# Sealed hollow-shaft reducer for robot joints

**Who needs it**

We supply joint components to robot and machine builders. They add their own motor, brake and encoder. They want a precision speed reducer that arrives greased and sealed, bolts straight in and leaves a way for cables.

**Performance**
- Ratio 80:1 with the front held, input up to 6,500 rpm
- Output torque 52 N m rated, 191 N m momentary
- Tilting moment 187 N m, with no other bearing in the joint
- Motor gives 1 N m continuously
- No backlash
- 10,000 hours at rated torque and 2,000 rpm input
- Either side may be held, the other being the output

**Size and surroundings**
- At most 60 mm long and 1.6 kg
- Dust and oil mist, any attitude, no grease leaks

**What it must fit**
- Front: pilot 50 h7, 16 M3 bolts on a 62 mm circle
- Housing: pilots 90 h7 and 95 h7, the latter being the largest diameter allowed; 12 M3 bolts right through, on an 84 mm circle
- The housing's front face lies 14.5 mm behind the front mounting face
- Input at the rear: 30 h7 end, standing out 5 mm, six M3 threads on a 25.5 mm circle
- Clear bore 21 H7
- Customers use class 12.9 bolts at 2.4 N m

**Making and cost**
- 5,000 a year
- Factory cost aim: €300
- Made by a precision gear and bearing-ring shop. Its finest hob is module 0.3, and its grinders take only round surfaces.

**Design reasoning**

Heights below run forward from the rear mounting face.

## What the bolts and the motor allow

At 6,500 rpm the output turns at 6,500 / 80 = 81 rpm. Rated torque needs 52 / 80 = 0.65 N m before losses, so the 1 N m motor asks for at least 65% efficiency.

An M3 bolt at 2.4 N m clamps with about 2.4 / (0.2 × 0.003) = 4,000 N. At a friction of 0.12:

- front: 16 × 4,000 × 0.12 × 0.031 = 238 N m
- housing: 12 × 4,000 × 0.12 × 0.042 = 242 N m

Both exceed 191 N m. The customer's bolts can therefore carry the torque by friction, if every loaded piece lies in one of two flat, clamped stacks. Tilting adds at most 4 × 187 / (16 × 0.062) = 754 N to a bolt, well under its preload.

## Eighty to one around a 30 mm shaft

| Layout | Sized for this brief | Result |
|---|---|---|
| Planetary | A 32 mm sun and an 80 mm ring give 3.5:1 a stage, so 80:1 takes four stages | Each stage adds backlash |
| Cycloidal | 81 pins on a 70 mm circle stand 2.7 mm apart; throw under 35 / 81 = 0.43 mm | Needs running clearance, so it has backlash |
| Strain wave, cup | Bolts inside the barrel, on about 40 mm, hold 9.6 N m each: 20 bolts | They take the rear bearing's room |
| Strain wave, hat | Bolts on 84 mm hold 20 N m each: 10 are enough, 12 are given | Chosen |

The hat's rim turns outward, into the housing's bolt circle. That frees the inside of the barrel for the rear support bearing and the space around it for the output bearing. The unit is 51.5 mm long.

## Teeth at the limit of the hob

The flexspline has 160 teeth and the circular spline 162: 160 / 2 = 80. Module 0.3 is the finest hob, and little coarser would fit. At 0.35 the circular spline's 51.6 mm root circle would grow to 60 mm, into the front bolt holes, which begin at 58.5 mm.

A 14.5° hob with a large profile shift puts the flanks at about 23°. An estimated three teeth in ten then share the load. The cam lifts the flexspline by 0.3 mm at two places, where the teeth work 0.35 mm deep. Between them the tips clear by 0.25 mm. These figures hold over the balls, where the fit is 0.003 mm tight on each flank, so splines, cam and wave bearing are measured and paired as a set.

## A wall that bends and still drives

The flexspline's barrel has a 49 mm bore and a 0.3 mm wall. Its shear at rated torque is 52,000 / (2π × 24.65² × 0.3) = 45 MPa, and 167 MPa at the momentary torque. The diaphragm thins from 0.3 to 0.2 mm toward the rim, as its shear falls with radius. The knee flexes at an estimated 250 MPa, against an endurance limit of about 400.

So thin a piece would warp in a quench. It is cut from bar that is already tempered.

## One row of rollers for the tilting moment

Two 70 × 90 × 10 mm angular contact bearings need 20 mm, but only 18.5 mm lies between diaphragm and circular spline. They would also fill the 84 mm bolt circle. A single row of 36 crossed rollers on 70 mm fits in rings 17.5 mm long, and the bolts pass through the outer ring itself.

The moment equals a load of 2 × 187 / 0.07 = 5.3 kN, against an estimated static rating of 22 kN. Each ring is one piece. The rollers, 7.9 mm across their chamfered corners, enter through a 9 mm hole that a pinned plug closes.

## Cam, thrust and fast seals

Shaft and cam are one piece, centred by ground pilots. As the grinders take only round faces, the oval is finish-milled true to the ground journals.

The cam pushes along the shaft with an estimated 190 N, either way. A nested wave spring, 220 N as drawn, presses the shaft against the front cover.

The shaft seals run at π × 0.030 × 6,500 / 60 = 10.2 m/s, so they are FKM. The large seal runs at 0.3 m/s and is nitrile.

## Pieces and processes

| Piece | Material | Process | What that asks of the shape |
|---|---|---|---|
| Front and rear cover | C45 | Forged, normalised, turned, drilled | Pilot and bearing seat open to one side, for one chucking |
| Circular spline | 42CrMo4, 28–32 HRC | Turned from tempered hollow bar, broached, ground | Toothed bore open at both ends |
| Flexspline | 42CrMo4, 36–40 HRC | Turned from tempered hollow bar, hobbed, ground | Run-out behind the teeth |
| Inner and outer ring | 100Cr6 | Forged, turned, raceway hardened, ground | Grinding relief in the track |
| Loading plug | 100Cr6 | Turned, hardened, ground in its ring | Stays with that ring |
| Hollow shaft | 42CrMo4 | Turned from tempered tube, seal tracks chromed, ground, cam milled | Undercuts for the wheel |
| Collar | C45 | Turned from tube, ground | Flat faces |

The cost aim decides for forged rings. The outer ring holds about 0.25 kg of steel, and a solid 92 mm bar for it about 1 kg. At 5,000 a year the dies pay. It also decides for stock seals and support bearings, and for oil instead of plating on the covers.

Aluminium covers would be lighter, but 40 K of warming would open a 90 mm pilot by another 0.04 mm. The mass limit allows steel.

**Bought:** flexible wave bearing 35.5 × 49 × 8 mm, two 6806 bearings with C3 clearance, rollers, wave spring, three lip seals, four O-rings, dowel, and twelve low-head M3 × 10 screws. The screws only hold the unit together until it is bolted in.

**Cables:** none inside. They pass through the 21 mm bore, whose wall turns at motor speed, so the builder adds a guard tube.

## Closing it from both ends

1. Inner ring into outer ring, then rollers, plug and pin.
2. Large seal, before the 73 mm circular spline covers it.
3. Circular spline with its O-ring and screws, from the front.
4. Flexspline from the rear, then the rear cover with its spring, which centres and clamps the rim.
5. Cam, wave bearing, collar and support bearings as one group, turned in from the front.
6. Front cover, its screws tightened while the shaft turns, so that the mesh centres it.
7. Shaft seals last, over a fitting sleeve.

The shaft seals can be changed from outside. Worn gearing is replaced as a set.

## Check against the brief

| Target | Verdict |
|---|---|
| Ratio 80:1 | Met: 160 / 2 |
| 6,500 rpm | To be tested, for heat and seals |
| 1 N m motor | To be tested: 0.65 N m plus losses |
| 52 N m rated | Missed: tooth roots at an estimated 0.97 of their fatigue limit, without the margin usual for gears; wider teeth have to be worked out |
| 191 N m momentary | Bolts hold 238 N m; teeth to be tested |
| 187 N m tilting | To be tested; estimated static factor 4 |
| No backlash | To be tested on each set |
| 10,000 hours | Missed: wave bearing estimated at 3,700 to 8,500. Before release it needs (10,000 / 3,700)^(1/3) = 1.4 times the load rating; a second row of balls has to be worked out, and may lengthen the unit |
| 60 mm, 1.6 kg | Met as drawn: 51.5 mm, 1.38 kg; that leaves 8.5 mm and 0.22 kg for wider teeth and the second row of balls |
| Either side held | Met: each has its own pilots and bolts; with the housing held the ratio is 81:1 |
| Mounting sizes | Met: front pilot 50 h7, 16 bolts on 62 mm; housing 90 h7 and 95 h7, the largest diameter, 12 bolts on 84 mm; 39.5 − 25 = 14.5 mm between the faces; input 30 h7, 5 mm out, six M3 on 25.5 mm; bore 21 H7 |
| Greased; dust, oil mist, any attitude, no leaks | Holds 20 g of NLGI 2 grease; sealing to be tested in all attitudes |
| €300 | Not costed; forgings, stock bearings and seals, and oiled covers serve it |

Torque peaks above the rated value use up the flexspline's life. If it breaks, a brake on the motor can't hold the arm, so before release its teeth need more face width, until an endurance test shows that their roots carry the working peaks with the margin usual for gears. The model still lacks both the wider teeth and the second row of balls. They have to be worked out together. The barrel cones, so 5 mm behind the balls it lifts the teeth by 0.3 × 5 / 20.5 = 0.07 mm less, and they bear less there; a second row needs an oval of its own height. As the 14.5 mm between the front faces is fixed, any added length goes to the rear.

Still open before release:

- Width tolerances can lower the spring to about 160 N, less than the cam's thrust. At the momentary torque the shaft may then yield by about 0.14 mm and return. The spring must be stronger, or shims must make up for the widths.
- The input threads have only 0.75 mm of wall on either side, and about 0.35 mm at their chamfered mouths. Whether these walls bear 2.4 N m has to be worked out. The brief fixes their sizes, so if they don't, the buyer must be asked for a lower torque there.

Trade-offs I accept:

- About 38 N m drives the gear backward, so a loaded arm needs its brake.
- The seals' lead-ins are short, hence the fitting sleeve.

design.py (build123d, millimetres) builds the pieces and their assembly, and ends with product, the parts list, where each made piece names the folder of its shop programs.

FILE: design.py
"""Sealed hollow-shaft strain wave reducer: hat type, frame 20, ratio 80.

The rings, covers and shaft are built about Z, which points to the front, and count
their heights from the rear cover's outer face.
"""
import math

from build123d import *


# ---- Axial stack
SHAFT_END_Z = -5.0
RIM_Z = 4.5  # rear cover | flexspline rim
RING_Z = 7.5  # flexspline rim | outer ring
SKIRT_Z = 10.5
RING_FACE_Z = 25.0
SPLINE_Z = 26.0  # inner ring | circular spline
SHOULDER_Z = 31.0
COVER_Z = 33.5  # circular spline | front cover
FLANGE_Z = 39.5
BOSS_Z = 46.5

# ---- Outside
REAR_D = 95.0  # pilot h7
RING_D = 90.0  # pilot h7
SPLINE_D = 73.0
FLANGE_D = 72.0
BOSS_D = 50.0  # pilot h7
SHAFT_D = 30.0  # h7, takes the pulley or rotor
BORE_D = 21.0  # H7, the way for the robot's cables
EDGE = 0.4
SMALL_EDGE = 0.2
LEAD_IN = 0.3
BOSS_EDGE = 1.0
BOSS_FILLET = 2.0
# The cam is rigid on its shaft, so the pilots alone centre it in the teeth: within 0.02 at their limits, 0.01 as a rule
PILOT_PLAY = 0.01
TURNED_TRUE, GROUND_TRUE, MILLED_TRUE = 0.012, 0.008, 0.022  # run-out of the seats in that chain, and of the cam itself
ROOT_FILLET = 0.6  # in corners that would start a crack
PRESS = 0.01

# ---- Bolt circles: the robot's M3 class 12.9 bolts clamp both stacks and carry the torque
FRONT_PCD, FRONT_BOLTS = 62.0, 16
REAR_PCD, REAR_BOLTS = 84.0, 12
INPUT_PCD, INPUT_BOLTS = 25.5, 6
BOLT_HOLE_D = 3.5
BOLT_SINK_D = 3.9
FRONT_BOLT_ANGLE = 180 / FRONT_BOLTS
REAR_BOLT_ANGLE = 180 / REAR_BOLTS
OUTPUT_ANGLE = FRONT_BOLT_ANGLE - REAR_BOLT_ANGLE  # one bolt of each circle in line
THREAD_D, THREAD_PITCH = 3.0, 0.5
TAP_DRILL_D = THREAD_D - THREAD_PITCH
THREAD_DEPTH, TAP_DRILL_DEPTH = 6.0, 7.5
THREAD_SINK_D = 3.2
DRILL_POINT = 140

# ---- Factory screws, DIN 7984 M3 x 10 with a low head: four in each cover and four in the circular spline
SCREWS = 4
SCREW_LENGTH, SCREW_HEAD_D, SCREW_HEAD_H, SCREW_KEY, SCREW_KEY_DEPTH = 10.0, 5.5, 2.0, 2.0, 1.5
SCREW_HOLE_D = 3.4
COUNTERBORE_D, COUNTERBORE_DEPTH, COUNTERBORE_SINK_D = 6.0, 2.1, 6.3
SPLINE_SCREW_ANGLE = 45

# ---- Gearing
MODULE, PRESSURE_ANGLE, PROFILE_SHIFT = 0.3, 14.5, 4.25  # steep flanks, so that three teeth in ten share the load
FLEX_TEETH, SPLINE_TEETH = 160, 162
RATIO = FLEX_TEETH / (SPLINE_TEETH - FLEX_TEETH)
CAM_RISE = MODULE
WORKING_DEPTH = 0.35  # over the balls, on the cam's long axis
TOOTH_Z, BALL_Z, FLEX_END_Z = 23.0, 28.0, 33.0
FLEX_ROOT_D = MODULE * (FLEX_TEETH - 2.5 + 2 * PROFILE_SHIFT)
FLEX_TIP_D = 50.7
SPLINE_TIP_D = FLEX_TIP_D + 2 * (CAM_RISE - WORKING_DEPTH)
SPLINE_ROOT_D = 51.6
# The circular spline's gap encloses the path of the flexed tooth, and over the balls is 0.003 tight on each flank: no backlash.
# Both splines are held to +-0.01 over pins and 0.01 of run-out; they are measured, and paired with cam and wave bearing as a set.
GAP_AT_TIP, GAP_AT_ROOT = 0.5, 0.09
TIP_RADIUS = 0.2  # on each flank of the circular spline, so that the tips pass each other and take up their load gradually
# The barrel cones, and lifts its open end more than the cam does. From the balls on, the flexspline's teeth sink by as much, so they bear evenly.
LEAD_RELIEF = CAM_RISE * (FLEX_END_Z - BALL_Z) / (BALL_Z - RING_Z)
RATED_TORQUE, MOMENTARY_TORQUE, TILTING_MOMENT = 52, 191, 187

# ---- Flexspline
BARREL_BORE_D, FLEX_WALL = 49.0, 0.3
BARREL_D = BARREL_BORE_D + 2 * FLEX_WALL
RIM_BORE_D = 72.0
# The diaphragm thins outward, as its shear falls. The knee then flexes at +-250 MPa, against an endurance limit of about 400.
DIAPHRAGM_RIM_WALL = 0.2
DIAPHRAGM_KNEE_Z, DIAPHRAGM_RIM_Z = RING_Z - FLEX_WALL, RING_Z - DIAPHRAGM_RIM_WALL
KNEE_R, RIM_FILLET = 1.0, 1.2
RAMP_Z = TOOTH_Z - 2

# ---- Pilots of the circular spline
SPIGOT_D = 54.0
SPLINE_PILOT_D = 70.0
SKIRT_GAP = 0.1  # the front cover seats on the spline's face, not on its shoulder

# ---- Cross roller bearing; its rollers are picked by size for a light preload
RACE_D, RACE_Z = 70.0, 14.0
ROLLERS, ROLLER_D, ROLLER_LENGTH = 36, 6.0, 5.8
RACE_HALF = ROLLER_D / math.sqrt(2)  # half the diagonal of the square raceway
RACE_RELIEF = 1.0
RACE_CASE = 1.5  # depth of the hard skin before grinding; the core under it is soft annealed
INNER_RING_D, OUTER_RING_BORE_D = 69.0, 71.0
INNER_RING_Z, INNER_RING_BORE_D, INNER_RING_EDGE = 8.5, 52.0, 1.5
SPIGOT_SEAT_Z = TOOTH_Z - 1
PLUG_D, PLUG_PLAY, PLUG_SUNK, PLUG_SETBACK = 9.0, 0.02, 0.3, 0.1
PLUG_OUTER_R = RING_D / 2 - PLUG_SUNK
PLUG_INNER_R = OUTER_RING_BORE_D / 2 + PLUG_SETBACK
PLUG_RELIEF = 0.02  # pinned in its ring and ground with it, then set back by more than its play can bring it forward
PLUG_ANGLE, PLUG_LEAD_IN = 120, 0.5
PLUG_SLOT, PLUG_SLOT_DEPTH = 1.0, 0.4  # a driver turns it until the pin goes in
PIN_D, PIN_LENGTH, PIN_SINK_D = 3.0, 16.0, 3.6  # in a through hole, so that it can be driven out again
PIN_Z = (RING_Z + RING_FACE_Z - PIN_LENGTH) / 2

# ---- Lip seals of the narrow series, 30 x 40 x 5 and 69 x 78 x 5, in H8 seats
SEAL_WIDTH = 5.0
SHAFT_SEAL_D, MAIN_SEAL_D = 40.0, 78.0
SHAFT_SEAL_GROOVE_D, MAIN_SEAL_GROOVE_D = 34.5, 75.5
SEAL_SUNK = 0.3
# Lead-ins: 20 degrees in the seats, 30 on the tracks. Dust lips and threads leave no room for the full cone of ISO 6194,
# so each seal goes on over a fitting sleeve.
SEAT_LEAD, SHAFT_LEAD = 0.8, 0.5  # long, and LEAD_IN deep
TRACK_LEAD, TRACK_LEAD_DEPTH = 1.0, 0.6  # on the inner ring
SEAL_GRIP = 0.2  # on diameter, at the lip and at the casing
FRONT_SEAL_Z = BOSS_Z - SEAL_SUNK - SEAL_WIDTH
REAR_SEAL_Z = SEAL_SUNK + SEAL_WIDTH
MAIN_SEAL_Z = RING_FACE_Z - SEAL_WIDTH

# ---- O-rings 54 x 1 and 74 x 1.5 in face grooves
SPLINE_ORING_D, SPLINE_CORD = 54.0, 1.0
SPLINE_GROOVE_WIDTH, SPLINE_GROOVE_DEPTH = 1.3, 0.78
SPLINE_GROOVE_D = SPLINE_ORING_D + 2 * SPLINE_CORD - SPLINE_GROOVE_WIDTH  # its middle; the ring bears inboard of the spline's counterbores
SPIGOT_RECESS_D = SPIGOT_D + 2 * SPLINE_GROOVE_WIDTH
RIM_ORING_D, RIM_CORD = 74.0, 1.5
RIM_GROOVE_WIDTH, RIM_GROOVE_DEPTH = 2.0, 1.15
RIM_GROOVE_D = RIM_ORING_D + RIM_GROOVE_WIDTH

# ---- Support bearings 6806 ZZ to ISO 15, with C3 clearance for the press fit on the warm shaft, and their seats
BEARING_D, BEARING_WIDTH = 42.0, 7.0
BEARING_INNER_D, BEARING_OUTER_BORE_D = 33.8, 38.2
BEARING_BALLS, BEARING_BALL_D, SHIELD = 18, 3.5, 0.3
BEARING_PITCH_D = (SHAFT_D + BEARING_D) / 2
FRONT_BEARING_Z = COVER_Z
REAR_BEARING_Z = 8.5
WEB_BORE_D, REAR_WEB_BORE_D = 38.5, 35.0
# The wave spring is of the nested kind, its turns lying in each other. It holds the shaft against the cam's thrust and takes up the stack's tolerance.
SPRING_D, SPRING_BORE_D, SPRING_STRIP, SPRING_WAVES, SPRING_TURNS = 41.6, 35.2, 0.4, 4, 3
SPRING_LEAD, SPRING_CLIMB = SPRING_STRIP + 0.02, 30  # over this angle the strip climbs onto the turn before
SPRING_FREE, SPRING_FITTED = 3.0, 2.0
SPRING_BITE = 0.2  # drawn this far into the ring that it presses on
SPRING_Z = REAR_BEARING_Z - SPRING_FITTED
HUB_D, HUB_Z = 46.0, REAR_BEARING_Z + BEARING_WIDTH
DIAPHRAGM_RELIEF_Z = RIM_Z - 1.5
FLEX_RELIEF_D, FLEX_RELIEF_Z = 52.0, COVER_Z + 0.8

# ---- Wave generator
# The grinder takes only round faces, so the oval is finish-milled last, set true on the ground journals
CAM_D, CAM_ARCS = 35.5, 16  # mean diameter; the arcs follow a two-lobe cosine within 0.001
WAVE_WIDTH = 8.0
WAVE_Z = BALL_Z - WAVE_WIDTH / 2
WAVE_BALLS, WAVE_BALL_D = 23, 4.76
WAVE_INNER_WALL, WAVE_OUTER_WALL, WAVE_GROOVE = 1.6, 0.95, 0.3
WAVE_PITCH_D = BARREL_BORE_D - 2 * (WAVE_OUTER_WALL - WAVE_GROOVE) - WAVE_BALL_D
CAM_END_Z = WAVE_Z + WAVE_WIDTH - 0.5
CAM_SHOULDER_D = 38.0
CAGE_STOP_D, CAGE_STOP_Z, CAGE_STOP_WIDTH = 43.0, 22.0, 1.5
CAGE_WIDTH, CAGE_WALL = 5.0, 2.0
SHAFT_BODY_D = 33.0
CHROME = 0.02  # hard chrome on the seal tracks; one induction zone over both would distort the cam between them
UNDERCUT_D, UNDERCUT_WIDTH = 29.5, 1.0
COLLAR_D, COLLAR_PLAY, COLLAR_STEP = 39.0, 0.04, 0.5
COLLAR_Z = WAVE_Z + WAVE_WIDTH


def half_section(*corners):
    """The face that a round piece is revolved from; corners are (diameter, height)."""
    return Face(Wire.make_polygon([(d / 2, 0, z) for d, z in corners]))


def band(bore, outside, z0, z1):
    return half_section((bore, z0), (outside, z0), (outside, z1), (bore, z1))


def rims(piece, *corners):
    """The circular edges of a piece at these (diameter, height)."""
    circles = piece.edges().filter_by(GeomType.CIRCLE)
    return [e for e in circles for d, z in corners if abs(2 * e.radius - d) < 1e-4 and (e.arc_center - Vector(0, 0, z)).length < 1e-4]


def polar(radius, angle):
    return radius * math.cos(math.radians(angle)), radius * math.sin(math.radians(angle))


def circle_of(pcd, count, angle, z, down=False):
    """Places on a bolt circle in the face at z; down: that face looks to the rear."""
    return [Pos(*polar(pcd / 2, angle + k * 360 / count), z) * Rot(180 * down, 0, 0) for k in range(count)]


def point_length(d):
    return d / 2 / math.tan(math.radians(DRILL_POINT / 2))


def bolt_hole(length):
    """Section of a bolt's through hole, chamfered at its mouth."""
    sink = (BOLT_SINK_D - BOLT_HOLE_D) / 2
    return half_section((0, 0), (BOLT_SINK_D, 0), (BOLT_HOLE_D, -sink), (BOLT_HOLE_D, -length), (0, -length))


def screw_hole(length):
    """Section of a counterbored hole for a factory screw."""
    sink = (COUNTERBORE_SINK_D - COUNTERBORE_D) / 2
    return half_section((0, 0), (COUNTERBORE_SINK_D, 0), (COUNTERBORE_D, -sink), (COUNTERBORE_D, -COUNTERBORE_DEPTH),
                        (SCREW_HOLE_D, -COUNTERBORE_DEPTH), (SCREW_HOLE_D, -length), (0, -length))


def tapped_hole():
    """Section of a blind M3 hole with its tap drill."""
    sink = (THREAD_SINK_D - THREAD_D) / 2
    return half_section((0, 0), (THREAD_SINK_D, 0), (THREAD_D, -sink), (THREAD_D, -THREAD_DEPTH), (TAP_DRILL_D, -THREAD_DEPTH),
                        (TAP_DRILL_D, -TAP_DRILL_DEPTH), (0, -TAP_DRILL_DEPTH - point_length(TAP_DRILL_D)))


def holes(section, places):
    """Cuts a hole of this section at each place, in the piece that is being built."""
    hole = Solid.revolve(section, 360, Axis.Z)
    with Locations(*places):
        add(hole, mode=Mode.SUBTRACT)


def raceway(pitch_d=RACE_D):
    """Section of the roller track: a square on its corner, with a grinding relief in each ring."""
    flank, relief = 2 * RACE_HALF - RACE_RELIEF, RACE_RELIEF / 2
    side = [(flank, -relief), (2 * RACE_HALF, -relief), (2 * RACE_HALF, relief), (flank, relief), (0, RACE_HALF)]
    return half_section(*[(pitch_d + way * d, RACE_Z + way * z) for way in (1, -1) for d, z in side])


def seat_lead(d, z, way):
    """Section of the lead-in to a seal's seat; way: +1 if its mouth looks to the front."""
    return half_section((0, z), (d + 2 * LEAD_IN, z), (d, z - way * SEAT_LEAD), (0, z - way * SEAT_LEAD))


def track_lead(d, z, way, length=SHAFT_LEAD, depth=LEAD_IN):
    """Section of what the lead-in takes off the end of a seal's track."""
    return half_section((d - 2 * depth, z), (d + 2 * depth, z), (d + 2 * depth, z - 2 * way * length))


def oval_point(mean_d, angle):
    """The point of the cam's curve whose normal lies at this angle to the long axis, X."""
    twice = math.radians(2 * angle)
    x, y = polar(mean_d / 2 + CAM_RISE * math.cos(twice), angle)
    dx, dy = polar(-2 * CAM_RISE * math.sin(twice), angle + 90)
    return x + dx, y + dy


def oval_arcs(mean_d):
    step = 360 / CAM_ARCS
    return [Edge.make_three_point_arc(*[oval_point(mean_d, (k + part) * step) for part in (-0.5, 0, 0.5)]) for k in range(CAM_ARCS)]


def oval(mean_d):
    """The cam's curve, or one parallel to it. It is as long round as the circle of mean_d."""
    return Wire(oval_arcs(mean_d))


def toothed(count, flank):
    """Outline of count teeth or gaps, the first on X; flank: (diameter, width) at its foot and at its end."""
    half = [(d / 2, math.degrees(width / d)) for d, width in flank]
    one = [(r, -a) for r, a in half] + half[::-1]
    return [polar(r, k * 360 / count + a) for k in range(count) for r, a in one]


def tooth_width(d):
    """Width of the flexspline's shifted involute tooth at a diameter."""
    pressure = math.radians(PRESSURE_ANGLE)
    there = math.acos(MODULE * FLEX_TEETH * math.cos(pressure) / d)
    at_pitch = (math.pi / 2 + 2 * PROFILE_SHIFT * math.tan(pressure)) / FLEX_TEETH
    return d * (at_pitch + math.tan(pressure) - pressure - math.tan(there) + there)


def flex_gap():
    """One gap between the flexspline's teeth, on X: straight up to the balls, then sinking toward the open end."""
    root, tip = (polar(d / 2, 180 / FLEX_TEETH - math.degrees(tooth_width(d) / d)) for d in (FLEX_ROOT_D, FLEX_TIP_D))
    flank = [root, tuple(t + (t - r) / 3 for r, t in zip(root, tip))]  # runs out past the tip
    sinking = Vector(-LEAD_RELIEF, 0, FLEX_END_Z - BALL_Z)
    with BuildPart() as gap:
        with BuildSketch(Plane.XY.offset(BALL_Z)) as section:
            Polygon(*[(x, -y) for x, y in flank], *flank[::-1], align=None)
        extrude(section.sketch, amount=RAMP_Z - BALL_Z)
        extrude(section.sketch, amount=sinking.length + 1, dir=sinking.normalized())
    return gap.part


def spline_bore():
    """Sketch of the circular spline's toothed bore, in its rear face."""
    with BuildSketch(Plane.XY.offset(TOOTH_Z)) as bore:
        Polygon(*toothed(SPLINE_TEETH, [(SPLINE_TIP_D, GAP_AT_TIP), (SPLINE_ROOT_D, GAP_AT_ROOT)]), align=None)
        fillet(bore.vertices().sort_by_distance((0, 0, 0))[:2 * SPLINE_TEETH], TIP_RADIUS)
    return bore.sketch


def wave_ball_places():
    path = oval(WAVE_PITCH_D)
    return [Pos(0, 0, WAVE_WIDTH / 2) * Pos(path @ (k / WAVE_BALLS)) for k in range(WAVE_BALLS)]


# ---------------------------------------------------------------- made pieces

def make_front_cover():
    skirt_z, seat_z = SHOULDER_Z + SKIRT_GAP, FRONT_BEARING_Z + BEARING_WIDTH
    with BuildPart() as cover:
        revolve(half_section((WEB_BORE_D, COVER_Z), (SPLINE_PILOT_D, COVER_Z), (SPLINE_PILOT_D, skirt_z), (FLANGE_D, skirt_z), (FLANGE_D, FLANGE_Z),
                             (BOSS_D, FLANGE_Z), (BOSS_D, BOSS_Z), (WEB_BORE_D, BOSS_Z)), Axis.Z)
        revolve(band(0, SHAFT_SEAL_D, FRONT_SEAL_Z, BOSS_Z), Axis.Z, mode=Mode.SUBTRACT)
        revolve(band(0, BEARING_D, COVER_Z, seat_z), Axis.Z, mode=Mode.SUBTRACT)
        revolve(band(0, FLEX_RELIEF_D, COVER_Z, FLEX_RELIEF_Z), Axis.Z, mode=Mode.SUBTRACT)
        revolve(band(SPLINE_GROOVE_D - SPLINE_GROOVE_WIDTH, SPLINE_GROOVE_D + SPLINE_GROOVE_WIDTH, COVER_Z, COVER_Z + SPLINE_GROOVE_DEPTH), Axis.Z, mode=Mode.SUBTRACT)
        fillet(rims(cover, (BOSS_D, FLANGE_Z)), BOSS_FILLET)
        chamfer(rims(cover, (BOSS_D, BOSS_Z)), BOSS_EDGE)
        chamfer(rims(cover, (FLANGE_D, FLANGE_Z)), EDGE)
        chamfer(rims(cover, (BEARING_D, FLEX_RELIEF_Z), (SPLINE_PILOT_D, skirt_z)), LEAD_IN)
        revolve(seat_lead(SHAFT_SEAL_D, BOSS_Z, 1), Axis.Z, mode=Mode.SUBTRACT)
        chamfer(rims(cover, (FLANGE_D, skirt_z)), SMALL_EDGE)
        holes(bolt_hole(FLANGE_Z - COVER_Z), circle_of(FRONT_PCD, FRONT_BOLTS, FRONT_BOLT_ANGLE, FLANGE_Z))
        holes(screw_hole(FLANGE_Z - COVER_Z), circle_of(FRONT_PCD, SCREWS, 0, FLANGE_Z))
    return cover.part


def make_circular_spline():
    spigot, pilot = SPIGOT_D - PILOT_PLAY, SPLINE_PILOT_D - PILOT_PLAY
    with BuildPart() as spline:
        revolve(half_section((0, TOOTH_Z), (spigot, TOOTH_Z), (spigot, SPLINE_Z), (SPLINE_D, SPLINE_Z), (SPLINE_D, SHOULDER_Z),
                             (pilot, SHOULDER_Z), (pilot, COVER_Z), (0, COVER_Z)), Axis.Z)
        chamfer(rims(spline, (SPLINE_D, SPLINE_Z)), EDGE)
        chamfer(rims(spline, (spigot, TOOTH_Z), (pilot, COVER_Z)), LEAD_IN)
        chamfer(rims(spline, (SPLINE_D, SHOULDER_Z)), SMALL_EDGE)
        holes(bolt_hole(COVER_Z - SPLINE_Z), circle_of(FRONT_PCD, FRONT_BOLTS, FRONT_BOLT_ANGLE, COVER_Z))
        with Locations(*circle_of(FRONT_PCD, SCREWS, SPLINE_SCREW_ANGLE, COVER_Z)):  # no chamfer: the O-ring bears beside them
            CounterBoreHole(SCREW_HOLE_D / 2, COUNTERBORE_D / 2, COUNTERBORE_DEPTH)
        with Locations(*circle_of(FRONT_PCD, SCREWS, 0, COVER_Z)):  # tapped through for the front cover
            CounterSinkHole(THREAD_D / 2, THREAD_SINK_D / 2, counter_sink_angle=90)
        mouth = SPLINE_TIP_D + 2 * LEAD_IN  # leads the flexspline's teeth in
        revolve(half_section((0, TOOTH_Z), (mouth, TOOTH_Z), (mouth - 2, TOOTH_Z + 1), (0, TOOTH_Z + 1)), Axis.Z, mode=Mode.SUBTRACT)
        extrude(spline_bore(), amount=COVER_Z - TOOTH_Z, mode=Mode.SUBTRACT)  # the flanks of both splines are drawn straight
    return spline.part


def make_inner_ring():
    with BuildPart() as ring:
        revolve(band(INNER_RING_BORE_D, INNER_RING_D, INNER_RING_Z, SPLINE_Z), Axis.Z)
        revolve(band(0, SPIGOT_D, SPIGOT_SEAT_Z, SPLINE_Z), Axis.Z, mode=Mode.SUBTRACT)
        revolve(band(0, SPIGOT_RECESS_D, SPLINE_Z - SPLINE_GROOVE_DEPTH, SPLINE_Z), Axis.Z, mode=Mode.SUBTRACT)
        revolve(raceway(), Axis.Z, mode=Mode.SUBTRACT)
        chamfer(rims(ring, (INNER_RING_BORE_D, INNER_RING_Z)), INNER_RING_EDGE)  # room for the flexspline's knee
        chamfer(rims(ring, (INNER_RING_D, INNER_RING_Z)), EDGE)
        revolve(track_lead(INNER_RING_D, SPLINE_Z, 1, TRACK_LEAD, TRACK_LEAD_DEPTH), Axis.Z, mode=Mode.SUBTRACT)
        holes(tapped_hole(), circle_of(FRONT_PCD, FRONT_BOLTS, FRONT_BOLT_ANGLE, SPLINE_Z))
        holes(tapped_hole(), circle_of(FRONT_PCD, SCREWS, SPLINE_SCREW_ANGLE, SPLINE_Z))
    return ring.part


def make_outer_ring():
    outside = RING_D - PILOT_PLAY
    with BuildPart() as ring:
        revolve(band(OUTER_RING_BORE_D, outside, RING_Z, RING_FACE_Z), Axis.Z)
        revolve(band(0, MAIN_SEAL_D, MAIN_SEAL_Z, RING_FACE_Z), Axis.Z, mode=Mode.SUBTRACT)
        revolve(raceway(), Axis.Z, mode=Mode.SUBTRACT)
        revolve(band(RIM_GROOVE_D - RIM_GROOVE_WIDTH, RIM_GROOVE_D + RIM_GROOVE_WIDTH, RING_Z, RING_Z + RIM_GROOVE_DEPTH), Axis.Z, mode=Mode.SUBTRACT)
        chamfer(rims(ring, (outside, RING_Z), (outside, RING_FACE_Z)), EDGE)
        chamfer(rims(ring, (OUTER_RING_BORE_D, RING_Z)), (RIM_BORE_D - OUTER_RING_BORE_D) / 2)  # clear of the diaphragm
        revolve(seat_lead(MAIN_SEAL_D, RING_FACE_Z, 1), Axis.Z, mode=Mode.SUBTRACT)
        fillet(rims(ring, (MAIN_SEAL_D, MAIN_SEAL_Z)), ROOT_FILLET)
        holes(bolt_hole(RING_FACE_Z - RING_Z), circle_of(REAR_PCD, REAR_BOLTS, REAR_BOLT_ANGLE, RING_FACE_Z))
        holes(tapped_hole(), circle_of(REAR_PCD, SCREWS, 0, RING_Z, down=True))
        with Locations(Plane(origin=(*polar(RING_D / 2, PLUG_ANGLE), RACE_Z), z_dir=(*polar(1, PLUG_ANGLE), 0))):  # loading hole for the rollers
            CounterSinkHole(PLUG_D / 2, PLUG_D / 2 + PLUG_LEAD_IN, (RING_D - INNER_RING_BORE_D) / 2, 90)
        with Locations(*circle_of(REAR_PCD, 1, PLUG_ANGLE, RING_Z, down=True)):  # for the plug's pin
            CounterSinkHole(PIN_D / 2, PIN_SINK_D / 2, counter_sink_angle=90)
    return ring.part


def make_loading_plug():
    """Closes the loading hole and carries its share of the raceway. It lies along Y, as far from Z as in the outer ring"""
    with BuildPart() as plug:
        with BuildSketch(Plane(origin=(0, PLUG_INNER_R, RACE_Z), z_dir=(0, 1, 0))):
            Circle((PLUG_D - PLUG_PLAY) / 2)
        extrude(amount=PLUG_OUTER_R - PLUG_INNER_R)
        chamfer(plug.faces().sort_by(Axis.Y)[-1].edges(), LEAD_IN)
        revolve(raceway(RACE_D + 2 * PLUG_RELIEF), Axis.Z, mode=Mode.SUBTRACT)
        with Locations((0, REAR_PCD / 2, RACE_Z + PLUG_D / 2)):
            Hole(PIN_D / 2, PLUG_D)
        with Locations((0, PLUG_OUTER_R, RACE_Z)):
            Box(PLUG_D, 2 * PLUG_SLOT_DEPTH, PLUG_SLOT, mode=Mode.SUBTRACT)
    return plug.part


def make_flexspline():
    """Drawn round, as it is made. The wave bearing presses its toothed end into an oval, CAM_RISE out at two places
    (in mesh) and CAM_RISE in between them (clear of the circular spline)"""
    outside, gap = RING_D - PILOT_PLAY, flex_gap()
    with BuildPart() as flex:
        revolve(half_section((RIM_BORE_D, RIM_Z), (outside, RIM_Z), (outside, RING_Z), (BARREL_D, RING_Z), (BARREL_D, RAMP_Z), (FLEX_TIP_D, TOOTH_Z),
                             (FLEX_TIP_D, FLEX_END_Z), (BARREL_BORE_D, FLEX_END_Z), (BARREL_BORE_D, DIAPHRAGM_KNEE_Z), (RIM_BORE_D, DIAPHRAGM_RIM_Z)), Axis.Z)
        fillet(rims(flex, (BARREL_D, RING_Z)), KNEE_R)
        fillet(rims(flex, (BARREL_BORE_D, DIAPHRAGM_KNEE_Z)), KNEE_R + FLEX_WALL)
        fillet(rims(flex, (RIM_BORE_D, DIAPHRAGM_RIM_Z)), RIM_FILLET)
        chamfer(rims(flex, (outside, RIM_Z), (outside, RING_Z), (RIM_BORE_D, RIM_Z)), LEAD_IN)
        chamfer(rims(flex, (FLEX_TIP_D, FLEX_END_Z), (BARREL_BORE_D, FLEX_END_Z)), SMALL_EDGE)
        with Locations(*circle_of(REAR_PCD, REAR_BOLTS, REAR_BOLT_ANGLE, RING_Z)):
            Hole(BOLT_HOLE_D / 2)
        with Locations(*circle_of(REAR_PCD, SCREWS, 0, RING_Z)):
            Hole(SCREW_HOLE_D / 2)
        with PolarLocations(0, FLEX_TEETH, 180 / FLEX_TEETH):
            add(gap, mode=Mode.SUBTRACT)
    return flex.part


def make_rear_cover():
    with BuildPart() as cover:
        revolve(half_section((REAR_WEB_BORE_D, 0), (REAR_D, 0), (REAR_D, SKIRT_Z), (RING_D, SKIRT_Z), (RING_D, RIM_Z), (HUB_D, RIM_Z),
                             (HUB_D, HUB_Z), (REAR_WEB_BORE_D, HUB_Z)), Axis.Z)
        revolve(band(0, SHAFT_SEAL_D, 0, REAR_SEAL_Z), Axis.Z, mode=Mode.SUBTRACT)
        revolve(band(0, BEARING_D, SPRING_Z, HUB_Z), Axis.Z, mode=Mode.SUBTRACT)
        revolve(band(HUB_D, RIM_BORE_D, DIAPHRAGM_RELIEF_Z, RIM_Z), Axis.Z, mode=Mode.SUBTRACT)
        revolve(band(RIM_GROOVE_D - RIM_GROOVE_WIDTH, RIM_GROOVE_D + RIM_GROOVE_WIDTH, RIM_Z - RIM_GROOVE_DEPTH, RIM_Z), Axis.Z, mode=Mode.SUBTRACT)
        chamfer(rims(cover, (REAR_D, 0), (REAR_D, SKIRT_Z)), EDGE)
        chamfer(rims(cover, (RING_D, SKIRT_Z), (BEARING_D, HUB_Z), (HUB_D, HUB_Z)), LEAD_IN)
        revolve(seat_lead(SHAFT_SEAL_D, 0, -1), Axis.Z, mode=Mode.SUBTRACT)
        holes(bolt_hole(RIM_Z), circle_of(REAR_PCD, REAR_BOLTS, REAR_BOLT_ANGLE, 0, down=True))
        holes(screw_hole(RIM_Z), circle_of(REAR_PCD, SCREWS, 0, 0, down=True))
    return cover.part


def make_hollow_shaft():
    """Input shaft and oval cam in one piece; the journals lie within k6, the ends within h7."""
    end, journal, stop_z = SHAFT_D - PRESS, SHAFT_D + PRESS, CAGE_STOP_Z + CAGE_STOP_WIDTH
    with BuildPart() as shaft:
        revolve(half_section((BORE_D, SHAFT_END_Z), (end, SHAFT_END_Z), (end, SPRING_Z), (journal, SPRING_Z), (journal, HUB_Z),
                             (SHAFT_BODY_D, HUB_Z), (SHAFT_BODY_D, CAGE_STOP_Z), (CAGE_STOP_D, CAGE_STOP_Z), (CAGE_STOP_D, stop_z),
                             (CAM_SHOULDER_D, stop_z), (CAM_SHOULDER_D, WAVE_Z), (journal, WAVE_Z), (journal, FRONT_SEAL_Z),
                             (end, FRONT_SEAL_Z), (end, BOSS_Z), (BORE_D, BOSS_Z)), Axis.Z)
        with BuildSketch(Plane.XY.offset(WAVE_Z)):
            add(Face(oval(CAM_D + PRESS)))
            Circle(BORE_D / 2, mode=Mode.SUBTRACT)
        extrude(amount=CAM_END_Z - WAVE_Z)
        chamfer([e for e in shaft.edges().filter_by_position(Axis.Z, CAM_END_Z, CAM_END_Z) if e.radius > SHAFT_BODY_D / 2], LEAD_IN)
        for z in (HUB_Z - UNDERCUT_WIDTH, CAM_END_Z):  # run-out for the grinding wheel
            revolve(band(UNDERCUT_D, SHAFT_BODY_D, z, z + UNDERCUT_WIDTH), Axis.Z, mode=Mode.SUBTRACT)
        fillet(rims(shaft, (SHAFT_BODY_D, CAGE_STOP_Z)), ROOT_FILLET)
        for z, way in ((SHAFT_END_Z, -1), (BOSS_Z, 1)):
            chamfer(rims(shaft, (BORE_D, z)), LEAD_IN)
            revolve(track_lead(end, z, way), Axis.Z, mode=Mode.SUBTRACT)
        holes(tapped_hole(), circle_of(INPUT_PCD, INPUT_BOLTS, 0, SHAFT_END_Z, down=True))
    return shaft.part


def make_collar():
    """Stands between the inner rings of the wave bearing and the front support bearing"""
    bore, step_z = SHAFT_D + COLLAR_PLAY, FRONT_BEARING_Z - COLLAR_STEP
    with BuildPart() as collar:
        revolve(half_section((bore, COLLAR_Z), (COLLAR_D, COLLAR_Z), (COLLAR_D, step_z), (SHAFT_BODY_D, step_z),
                             (SHAFT_BODY_D, FRONT_BEARING_Z), (bore, FRONT_BEARING_Z)), Axis.Z)
        chamfer(rims(collar, (bore, FRONT_BEARING_Z)), LEAD_IN)
    return collar.part


# ---------------------------------------------------------------- bought pieces

def ball_track(pitch_d, ball_d, z):
    return Pos(pitch_d / 2, 0, z) * Face(Wire.make_circle(ball_d / 2, Plane.XZ))


def make_wave_inner():
    """The flexible bearing's inner ring, in the oval that the cam gives it for good."""
    with BuildPart() as ring:
        with BuildSketch():
            add(Face(oval(CAM_D + 2 * WAVE_INNER_WALL), [oval(CAM_D)]))
        extrude(amount=WAVE_WIDTH)
        track = Pos(0, 0, WAVE_WIDTH / 2) * Edge.make_spline([oval_point(WAVE_PITCH_D, angle) for angle in range(0, 360, 10)], periodic=True)
        with BuildSketch(Plane(track @ 0, x_dir=(0, 0, 1), z_dir=track % 0)):
            Circle(WAVE_BALL_D / 2)
        sweep(path=track, mode=Mode.SUBTRACT)
    return ring.part


def make_wave_outer():
    """Its outer ring turns with the flexspline and is drawn round like it: the balls on the cam's lobes press CAM_RISE into it."""
    with BuildPart() as ring:
        revolve(band(BARREL_BORE_D - 2 * WAVE_OUTER_WALL, BARREL_BORE_D, 0, WAVE_WIDTH), Axis.Z)
        chamfer(rims(ring, (BARREL_BORE_D, 0), (BARREL_BORE_D, WAVE_WIDTH)), LEAD_IN)
        revolve(ball_track(WAVE_PITCH_D, WAVE_BALL_D, WAVE_WIDTH / 2), Axis.Z, mode=Mode.SUBTRACT)
    return ring.part


def make_wave_ball():
    with BuildPart() as ball:
        Sphere(WAVE_BALL_D / 2)
    return ball.part


def make_wave_cage():
    """One-sided nylon comb, its back toward the shaft's flange."""
    with BuildPart() as cage:
        revolve(band(WAVE_PITCH_D - CAGE_WALL, WAVE_PITCH_D + CAGE_WALL, LEAD_IN, LEAD_IN + CAGE_WIDTH), Axis.Z)
        with Locations(*wave_ball_places()):
            Sphere(WAVE_BALL_D / 2 + 0.05, mode=Mode.SUBTRACT)
    return cage.part


def make_bearing_inner():
    """Inner ring with its balls."""
    with BuildPart() as ring:
        revolve(band(SHAFT_D, BEARING_INNER_D, 0, BEARING_WIDTH), Axis.Z)
        chamfer(rims(ring, (SHAFT_D, 0), (SHAFT_D, BEARING_WIDTH)), LEAD_IN)
        with Locations(*circle_of(BEARING_PITCH_D, BEARING_BALLS, 0, BEARING_WIDTH / 2)):
            Sphere(BEARING_BALL_D / 2)
    return ring.part


def make_bearing_outer():
    """Outer ring with both shields."""
    with BuildPart() as ring:
        revolve(band(BEARING_OUTER_BORE_D, BEARING_D, 0, BEARING_WIDTH), Axis.Z)
        chamfer(rims(ring, (BEARING_D, 0), (BEARING_D, BEARING_WIDTH)), LEAD_IN)
        revolve(ball_track(BEARING_PITCH_D, BEARING_BALL_D, BEARING_WIDTH / 2), Axis.Z, mode=Mode.SUBTRACT)
        for z in (SHIELD, BEARING_WIDTH - 2 * SHIELD):
            revolve(band(BEARING_INNER_D + SHIELD, BEARING_OUTER_BORE_D, z, z + SHIELD), Axis.Z)
    return ring.part


def make_wave_spring():
    """Presses on the rear bearing's outer ring, and so holds the shaft against the front cover's shoulder"""
    swing = SPRING_FITTED + SPRING_BITE - SPRING_STRIP - (SPRING_TURNS - 1) * SPRING_LEAD

    def height(angle):
        turn, along = divmod(angle, 360)
        climbed = math.sin(math.pi / 2 * max(0, 1 - (360 - along) / SPRING_CLIMB)) ** 2
        return swing * math.sin(math.radians(SPRING_WAVES * angle / 2)) ** 2 + SPRING_LEAD * (turn + climbed)

    angles = range(0, 360 * SPRING_TURNS - SPRING_CLIMB + 1, 5)
    edges = [Edge.make_spline([(*polar(d / 2, angle), height(angle)) for angle in angles], parameters=list(angles)) for d in (SPRING_BORE_D, SPRING_D)]
    with BuildPart() as spring:
        add(Solid.extrude(Face.make_surface_from_curves(*edges), (0, 0, SPRING_STRIP)))
    return spring.part


def make_lip_seal(shaft, seat, groove):
    """Rubber-cased seal with a dust lip and a garter spring; its open side, at z = 0, faces the grease."""
    outside, lip, top = seat + SEAL_GRIP, shaft - SEAL_GRIP, SEAL_WIDTH
    with BuildPart() as seal:
        revolve(half_section((seat - 2, 0), (seat - 0.6, 0), (outside, 0.8), (outside, top - 0.3), (seat, top), (shaft + 1, top), (shaft, top - 0.2),
                             (shaft, top - 0.5), (shaft + 1.6, top - 1.4), (lip, 1.3), (shaft + 1.2, 0.6), (shaft + 3, 0.6),
                             (shaft + 3, top - 2), (shaft + 4, top - 1.3), (seat - 2, top - 1.3)), Axis.Z)
        with Locations((0, 0, 1.6)):
            Torus(shaft / 2 + 1.8, 0.6)
        revolve(band(groove - 0.5, groove + 0.5, top - 0.3, top), Axis.Z, mode=Mode.SUBTRACT)
    return seal.part


def make_o_ring(bore, cord):
    with BuildPart() as ring:
        Torus((bore + cord) / 2, cord / 2)
    return ring.part


def make_roller():
    with BuildPart() as roller:
        Cylinder(ROLLER_D / 2, ROLLER_LENGTH)
        chamfer(roller.edges().filter_by(GeomType.CIRCLE), LEAD_IN)
    return roller.part


def make_plug_pin():
    with BuildPart() as pin:
        revolve(band(0, PIN_D, 0, PIN_LENGTH), Axis.Z)
        chamfer(rims(pin, (PIN_D, 0), (PIN_D, PIN_LENGTH)), LEAD_IN)
    return pin.part


def make_screw():
    with BuildPart() as screw:
        revolve(half_section((0, -SCREW_LENGTH), (THREAD_D, -SCREW_LENGTH), (THREAD_D, 0), (SCREW_HEAD_D, 0), (SCREW_HEAD_D, SCREW_HEAD_H), (0, SCREW_HEAD_H)), Axis.Z)
        chamfer(rims(screw, (THREAD_D, -SCREW_LENGTH)), LEAD_IN)
        fillet(rims(screw, (SCREW_HEAD_D, SCREW_HEAD_H)), LEAD_IN)
        with BuildSketch(Plane.XY.offset(SCREW_HEAD_H)):
            RegularPolygon(SCREW_KEY / 2, 6, major_radius=False)
        extrude(amount=-SCREW_KEY_DEPTH, mode=Mode.SUBTRACT)
    return screw.part


if __name__ == "__main__":
    # The axis lies level along x, with the front toward -x.
    AXIS_HEIGHT = REAR_D / 2
    front = Location(Plane(origin=(0, 0, AXIS_HEIGHT), x_dir=(0, 0, 1), z_dir=(-1, 0, 0)))
    rear = front * Rot(0, 0, OUTPUT_ANGLE)
    flip = Rot(180, 0, 0)

    def at(z):
        return front * Pos(0, 0, z)

    screw, roller, wave_ball = make_screw(), make_roller(), make_wave_ball()
    bearing_inner, bearing_outer = make_bearing_inner(), make_bearing_outer()
    shaft_seal = make_lip_seal(SHAFT_D, SHAFT_SEAL_D, SHAFT_SEAL_GROOVE_D)
    spline_ring, rim_ring = make_o_ring(SPLINE_ORING_D, SPLINE_CORD), make_o_ring(RIM_ORING_D, RIM_CORD)
    # Each roller's angle from the loading hole, in the order of filling: the farthest first, from both sides in turn.
    roller_steps = sorted(range(1 - ROLLERS // 2, 1 + ROLLERS // 2), key=abs, reverse=True)
    roller_places = [rear * Rot(0, 0, PLUG_ANGLE + k * 360 / ROLLERS) * Pos(RACE_D / 2, 0, RACE_Z) * Rot(0, 45 if k % 2 else -45, 0) for k in roller_steps]

    assembly = Compound(children=[
        front * make_front_cover(),  # Front cover-1
        front * make_circular_spline(),  # Circular spline-1
        front * make_inner_ring(),  # Inner ring-1
        rear * make_outer_ring(),  # Outer ring-1
        rear * Rot(0, 0, PLUG_ANGLE - 90) * make_loading_plug(),  # Loading plug-1
        rear * make_flexspline(),  # Flexspline-1
        rear * make_rear_cover(),  # Rear cover-1
        front * make_hollow_shaft(),  # Hollow shaft-1
        front * make_collar(),  # Collar-1
        at(SPRING_Z) * make_wave_spring(),  # Wave spring-1
        *[place * roller for place in roller_places],  # Roller
        rear * Pos(*polar(REAR_PCD / 2, PLUG_ANGLE), PIN_Z) * make_plug_pin(),  # Plug pin-1
        at(WAVE_Z) * make_wave_inner(),  # Wave bearing inner ring-1
        at(WAVE_Z) * make_wave_outer(),  # Wave bearing outer ring-1
        at(WAVE_Z) * make_wave_cage(),  # Wave bearing cage-1
        *[at(WAVE_Z) * place * wave_ball for place in wave_ball_places()],  # Wave bearing ball
        *[at(z) * bearing_inner for z in (FRONT_BEARING_Z, REAR_BEARING_Z)],  # Support bearing inner ring
        *[at(z) * bearing_outer for z in (FRONT_BEARING_Z, REAR_BEARING_Z)],  # Support bearing outer ring
        *[place * shaft_seal for place in (at(FRONT_SEAL_Z), at(REAR_SEAL_Z) * flip)],  # Shaft seal
        at(MAIN_SEAL_Z) * make_lip_seal(INNER_RING_D, MAIN_SEAL_D, MAIN_SEAL_GROOVE_D),  # Main seal-1
        *[at(z) * spline_ring for z in (SPLINE_Z - SPLINE_GROOVE_DEPTH / 2, COVER_Z + SPLINE_GROOVE_DEPTH / 2)],  # Spline O-ring
        *[at(z) * rim_ring for z in (RING_Z + RIM_GROOVE_DEPTH / 2, RIM_Z - RIM_GROOVE_DEPTH / 2)],  # Rim O-ring
        *[front * place * screw for place in circle_of(FRONT_PCD, SCREWS, SPLINE_SCREW_ANGLE, COVER_Z - COUNTERBORE_DEPTH)],  # Spline screw, thread lock
        *[front * place * screw for place in circle_of(FRONT_PCD, SCREWS, 0, FLANGE_Z - COUNTERBORE_DEPTH)],  # Front screw, thread lock
        *[rear * place * screw for place in circle_of(REAR_PCD, SCREWS, 0, COUNTERBORE_DEPTH, down=True)],  # Rear screw, thread lock
    ])

    def copies(name, count):
        return [f"{name}-{k + 1}" for k in range(count)]

    def put(names, way, travel):
        return {"put": names, "from": way, "travel": travel}

    def polar_at(d, z):
        return [*polar(d / 2, SPLINE_SCREW_ANGLE / 2), z]

    def fit(d, z, size, ra=0.8, position=TURNED_TRUE):
        return {"at": polar_at(d, z), "size": size, "position": position, "ra": ra}

    def pilot(d, z):
        return fit(d - PILOT_PLAY, z, [0, PILOT_PLAY], ra=0.4, position=GROUND_TRUE)

    def floor(d, z, place=0.025, **more):
        return {"at": polar_at(d, z), "place": place, **more}

    def closely(datums, *features):
        return {"general": "ISO 2768-fH", "datums": datums, "features": list(features)}

    FORWARD, BACK, CENTRE = [-1, 0, 0], [1, 0, 0], [0, 0, AXIS_HEIGHT]
    plug_way = list((rear * Pos(*polar(1, PLUG_ANGLE))).position - rear.position)
    on_cam = ["Wave bearing inner ring-1", "Wave bearing cage-1", *copies("Wave bearing ball", WAVE_BALLS)]
    WAVE_BEARING = "flexible ball bearing 35.5 x 49 x 8 for strain wave gears"
    SUPPORT_BEARING = "ball bearing 6806 ZZ C3, 30 x 42 x 7"
    SCREW = {"bought": "low head socket cap screw DIN 7984 M3x10", "material": "bolt steel 23MnB4", "finish": "blackened steel",
             "threads": [{"male": True, "d": THREAD_D, "pitch": THREAD_PITCH, "from": [0, 0, 0], "to": [0, 0, -SCREW_LENGTH]}]}

    product = {
        "name": "Hollow-shaft strain wave reducer, frame 20, ratio 80",
        "yearly": 5000,
        "part_of": "robot joint",
        "stands": False,
        "mounted": ["Front cover-1"],  # the robot may hold either side, and the other is then the output
        "pieces": {
            "Front cover": {"folder": "front_cover", "material": "steel C45", "finish": "bright steel"},
            # Both splines are cut from hollow bar that comes quenched and tempered: the flexspline at 36 to 40 HRC, the circular spline at 28 to 32.
            "Circular spline": {"folder": "circular_spline", "material": "alloy steel 42CrMo4", "finish": "bright steel"},
            "Inner ring": {"folder": "inner_ring", "material": "bearing steel 100Cr6", "finish": "polished steel"},
            "Outer ring": {"folder": "outer_ring", "material": "bearing steel 100Cr6", "finish": "polished steel"},
            "Loading plug": {"folder": "loading_plug", "material": "bearing steel 100Cr6", "finish": "polished steel"},
            "Flexspline": {"folder": "flexspline", "material": "alloy steel 42CrMo4", "finish": "bright steel"},
            "Rear cover": {"folder": "rear_cover", "material": "steel C45", "finish": "bright steel"},
            "Hollow shaft": {"folder": "hollow_shaft", "material": "alloy steel 42CrMo4", "finish": "polished steel"},
            "Collar": {"folder": "collar", "material": "steel C45", "finish": "bright steel"},
            "Wave spring": {"bought": f"nested wave spring for a 42 bearing seat, {SPRING_D:g} x {SPRING_BORE_D:g} x {SPRING_STRIP:g}, {SPRING_TURNS} turns, free height {SPRING_FREE:g}, 220 N at {SPRING_FITTED:g}",
                            "material": "spring steel", "finish": "blackened steel", "flexible": True},
            "Roller": {"bought": "cylindrical roller 6 x 5.8, hardened and ground", "material": "bearing steel 100Cr6", "finish": "polished steel"},
            "Plug pin": {"bought": "ISO2338 3x16"},
            "Wave bearing inner ring": {"bought": WAVE_BEARING, "material": "bearing steel 100Cr6", "finish": "polished steel"},
            "Wave bearing outer ring": {"bought": WAVE_BEARING, "material": "bearing steel 100Cr6", "finish": "polished steel", "flexible": True},
            "Wave bearing ball": {"bought": WAVE_BEARING, "material": "bearing steel 100Cr6", "finish": "polished steel"},
            "Wave bearing cage": {"bought": WAVE_BEARING, "material": "PA6", "finish": "black plastic"},
            "Support bearing inner ring": {"bought": SUPPORT_BEARING, "material": "bearing steel 100Cr6", "finish": "steel", "grams": 12},
            "Support bearing outer ring": {"bought": SUPPORT_BEARING, "material": "bearing steel 100Cr6", "finish": "steel", "grams": 14},
            # Their lips run at 10 m/s at the peak speed, too fast for nitrile in grease
            "Shaft seal": {"bought": "rotary shaft lip seal 30 x 40 x 5 FKM", "material": "rubber FKM", "finish": "black rubber", "grams": 5},
            "Main seal": {"bought": "rotary shaft lip seal 69 x 78 x 5 NBR", "material": "rubber NBR", "finish": "black rubber", "grams": 10},
            "Spline O-ring": {"bought": "ORING 54x1", "material": "rubber NBR"},
            "Rim O-ring": {"bought": "ORING 74x1.5", "material": "rubber NBR"},
            "Spline screw, thread lock": SCREW,
            "Front screw, thread lock": SCREW,
            "Rear screw, thread lock": SCREW,
        },
        # There is no motor, brake, encoder, board or cable: the robot's builder adds them. The unit holds 20 g of NLGI 2 grease.
        "bodies": {
            "front group": ["Front cover-1", "Circular spline-1", "Inner ring-1"],
            "rear group": ["Outer ring-1", "Loading plug-1", "Plug pin-1", "Flexspline-1", "Rear cover-1", "Main seal-1", "Shaft seal-2", "Wave spring-1",
                           "Support bearing outer ring-2", "Wave bearing outer ring-1", *copies("Rim O-ring", 2), *copies("Rear screw, thread lock", SCREWS)],
            "wave generator": ["Hollow shaft-1", "Collar-1", *on_cam, *copies("Support bearing inner ring", 2)],
        },
        "joins": [
            ["Wave bearing inner ring-1", "Hollow shaft-1", "press"],  # the oval keys it, and it stands between the shoulder and the collar
            ["Support bearing inner ring-1", "Hollow shaft-1", "press"],
            ["Support bearing inner ring-2", "Hollow shaft-1", "press"],
            ["Shaft seal-1", "Front cover-1", "press"],
            ["Shaft seal-2", "Rear cover-1", "press"],
            ["Main seal-1", "Outer ring-1", "press"],
            ["Loading plug-1", "Outer ring-1", "glue"],  # anaerobic sealant keeps the grease in; the pin holds the plug
            ["Plug pin-1", "Outer ring-1", "press"],
        ],
        "joints": [
            {"name": "input", "type": "hinge", "on": "front group", "moves": "wave generator", "at": CENTRE, "axis": FORWARD},
            {"name": "output", "type": "hinge", "on": "front group", "moves": "rear group", "at": CENTRE, "axis": FORWARD},
        ],
        # The cam drives the flexspline through the wave bearing, and the teeth that it meshes with are the circular spline's
        "couples": [{"follows": "output", "drive": "input", "ratio": -1 / RATIO, "between": ["Flexspline-1", "Hollow shaft-1"]}],
        "bends": [["Wave bearing outer ring-1", ball] for ball in copies("Wave bearing ball", WAVE_BALLS)],
        "order": [
            {"put": ["Outer ring-1"]},
            put(["Inner ring-1"], FORWARD, 35),
            *[{**put([name], plug_way, 20), "turn": {"at": CENTRE, "axis": FORWARD, "angle": -k * 360 / ROLLERS}}
              for name, k in zip(copies("Roller", ROLLERS), roller_steps)],
            put(["Loading plug-1"], plug_way, 15),
            put(["Plug pin-1"], BACK, 20),
            put(["Main seal-1"], FORWARD, 10),  # over its fitting sleeve
            put(["Spline O-ring-1"], FORWARD, 42),
            put(["Circular spline-1"], FORWARD, 52),
            # Two stepped 3.4 guide pins in opposite bolt holes clock each stack until its screws are tight, so that the robot's bolts pass
            put(copies("Spline screw, thread lock", SCREWS), FORWARD, 68),
            put(["Rim O-ring-1"], BACK, 5),
            put(["Flexspline-1"], BACK, 40),
            # The rear cover centres and clamps the flexspline before the wave generator is pressed into it
            {"group": "rear cover", "steps": [
                {"put": ["Rear cover-1"]},
                put(["Wave spring-1"], FORWARD, 15),
                put(["Rim O-ring-2"], FORWARD, 15),
            ]},
            put(["@rear cover"], BACK, 68),
            put(copies("Rear screw, thread lock", SCREWS), BACK, 85),
            {"group": "wave generator", "steps": [
                {"put": ["Hollow shaft-1"]},
                put([*on_cam, "Wave bearing outer ring-1"], FORWARD, 26),
                put(["Collar-1"], FORWARD, 32),
                put(["Support bearing inner ring-1", "Support bearing outer ring-1"], FORWARD, 38),
                put(["Support bearing inner ring-2", "Support bearing outer ring-2"], BACK, 25),
            ]},
            put(["@wave generator"], FORWARD, 115),  # turned as it goes in; the rear seat guides it, and it lands on the wave spring
            {"group": "front cover", "steps": [
                {"put": ["Front cover-1"]},
                put(["Spline O-ring-2"], BACK, 6),
            ]},
            put(["@front cover"], FORWARD, 175),
            put(copies("Front screw, thread lock", SCREWS), FORWARD, 195),  # tightened crosswise while the shaft turns, so that the mesh centres the cover
            # The shaft seals go in last, in view and over a fitting sleeve, once the drag has proved even
            put(["Shaft seal-1"], FORWARD, 205),
            put(["Shaft seal-2"], BACK, 95),
        ],
        "show": [{"move": {"input": 720}, "seconds": 1.5}, {"move": {"input": 180 * RATIO}, "seconds": 3, "steady": True}, {"move": {"input": 90 * RATIO}, "seconds": 1.5}],
        "tolerances": {
            "Front cover": closely([polar_at(FRONT_PCD + 5, COVER_Z), polar_at(SPLINE_PILOT_D, COVER_Z - 1)],
                                   fit(SPLINE_PILOT_D, COVER_Z - 1, "H6"), fit(BEARING_D, FRONT_BEARING_Z + 4, "H6"),
                                   fit(BOSS_D, BOSS_Z - 3, "h7", position=0.03), fit(SHAFT_SEAL_D, BOSS_Z - 3, "H8", position=0.03),
                                   floor(SPLINE_GROOVE_D, COVER_Z + SPLINE_GROOVE_DEPTH), floor(SHAFT_SEAL_D, FRONT_BEARING_Z + BEARING_WIDTH)),
            "Circular spline": closely([polar_at(FRONT_PCD + 6, SPLINE_Z), polar_at(SPIGOT_D - PILOT_PLAY, SPLINE_Z - 1)],
                                       pilot(SPIGOT_D, SPLINE_Z - 1), pilot(SPLINE_PILOT_D, COVER_Z - 1), floor(FRONT_PCD + 6, COVER_Z, 0.01)),
            # Both raceways are ground in one setting with their ring's pilot and face: run-out 0.005, Ra 0.2, size graded in steps of 0.002 to suit the rollers
            "Inner ring": closely([polar_at(FRONT_PCD + 5, SPLINE_Z), polar_at(SPIGOT_D, SPLINE_Z - 2)],
                                  fit(SPIGOT_D, SPLINE_Z - 2, "H5", position=GROUND_TRUE), fit(INNER_RING_D, SPLINE_Z - 3, "h7", ra=0.4),
                                  floor(SPIGOT_D + SPLINE_GROOVE_WIDTH, SPLINE_Z - SPLINE_GROOVE_DEPTH)),
            "Outer ring": closely([polar_at(REAR_PCD - 5, RING_Z), polar_at(RING_D - PILOT_PLAY, RING_FACE_Z - 3)],
                                  pilot(RING_D, RING_FACE_Z - 3), fit(MAIN_SEAL_D, RING_FACE_Z - 2, "H8", position=0.03),
                                  {"at": [*polar(REAR_PCD / 2, PLUG_ANGLE), RING_FACE_Z - 3], "d": PIN_D, "size": "JS5"},
                                  {"at": [*polar(RING_D / 2 - 1, PLUG_ANGLE), RACE_Z], "d": PLUG_D, "size": "H6"},
                                  floor(RIM_GROOVE_D, RING_Z + RIM_GROOVE_DEPTH)),
            # The pin hole is ground through ring and plug at once, and the raceway after it, so the hole's place leaves no step in the track
            "Loading plug": closely([[0, PLUG_OUTER_R, RACE_Z + 2], [(PLUG_D - PLUG_PLAY) / 2, REAR_PCD / 2, RACE_Z]],
                                    {"at": [(PLUG_D - PLUG_PLAY) / 2, REAR_PCD / 2, RACE_Z], "size": "js5", "ra": 0.4},
                                    {"at": [0, REAR_PCD / 2, RACE_Z], "d": PIN_D, "size": "JS5"}),
            # The barrel's wall and the tapered diaphragm are held to +-0.01 in thickness and Ra 0.4 on both sides, and gauged on every piece
            "Flexspline": closely([polar_at(REAR_PCD - 8, RIM_Z), polar_at(BARREL_BORE_D, BALL_Z)],
                                  fit(BARREL_BORE_D, BALL_Z, "JS5", ra=0.4, position=GROUND_TRUE), fit(BARREL_D, RAMP_Z - 5, "js6", ra=0.4), pilot(RING_D, RIM_Z + 1.5),
                                  {"at": [FLEX_TIP_D / 2, 0, BALL_Z], "size": "js6", "position": TURNED_TRUE},
                                  floor((BARREL_BORE_D + RIM_BORE_D) / 2, RING_Z, 0.01, ra=0.4)),
            "Rear cover": closely([polar_at(REAR_PCD - 5, RIM_Z), polar_at(RING_D, SKIRT_Z - 3)],
                                  {"at": polar_at(RING_D, SKIRT_Z - 3), "size": "H6", "ra": 0.8}, fit(BEARING_D, HUB_Z - 3, "H6"),
                                  fit(REAR_D, RIM_Z, "h7", position=0.03), fit(SHAFT_SEAL_D, 3, "H8", position=0.03),
                                  floor(RIM_GROOVE_D, RIM_Z - RIM_GROOVE_DEPTH), floor(SHAFT_SEAL_D, SPRING_Z)),
            "Hollow shaft": closely([polar_at(SHAFT_D + 2, HUB_Z), polar_at(SHAFT_D + PRESS, HUB_Z - 4)],
                                    *[fit(SHAFT_D + PRESS, z + 3, "js5", ra=0.4, position=GROUND_TRUE) for z in (REAR_BEARING_Z, FRONT_BEARING_Z)],
                                    # The cam, on both its long and its short axis; it is then graded in steps of 0.005 for its set
                                    *[{"at": [*oval_point(CAM_D + PRESS, angle), BALL_Z], "size": "js7", "position": MILLED_TRUE, "ra": 0.8} for angle in range(0, 360, 90)],
                                    floor(CAM_SHOULDER_D - 1, WAVE_Z), fit(BORE_D, CAGE_STOP_Z, "H7", position=0.03)),
        },
        "spec": {
            "size": [BOSS_Z - SHAFT_END_Z, REAR_D, REAR_D],
            "grams": 1380,
            "rpm": 6500,
            "mates": [["Front cover-1", f"PCD {FRONT_PCD:g}"], ["Rear cover-1", f"PCD {REAR_PCD:g}"], ["Hollow shaft-1", f"PCD {INPUT_PCD:g}"]],
            # rated: 1 N m from the motor that the robot's builder adds; newtons: N mm at the output
            "work": [{"drive": "input", "by": "motor", "out": "output", "travel": 360 / RATIO, "newtons": 1000 * RATED_TORQUE, "rated": 1000}],
            "loads": [{"joint": "output", "newton_metres": MOMENTARY_TORQUE},
                      # The rated tilting moment, as one force on the bolt circle
                      {"on": "Outer ring-1", "newtons": 1000 * TILTING_MOMENT / (REAR_PCD / 2), "way": FORWARD, "at": [-RING_Z, 0, AXIS_HEIGHT + REAR_PCD / 2]}],
        },
    }
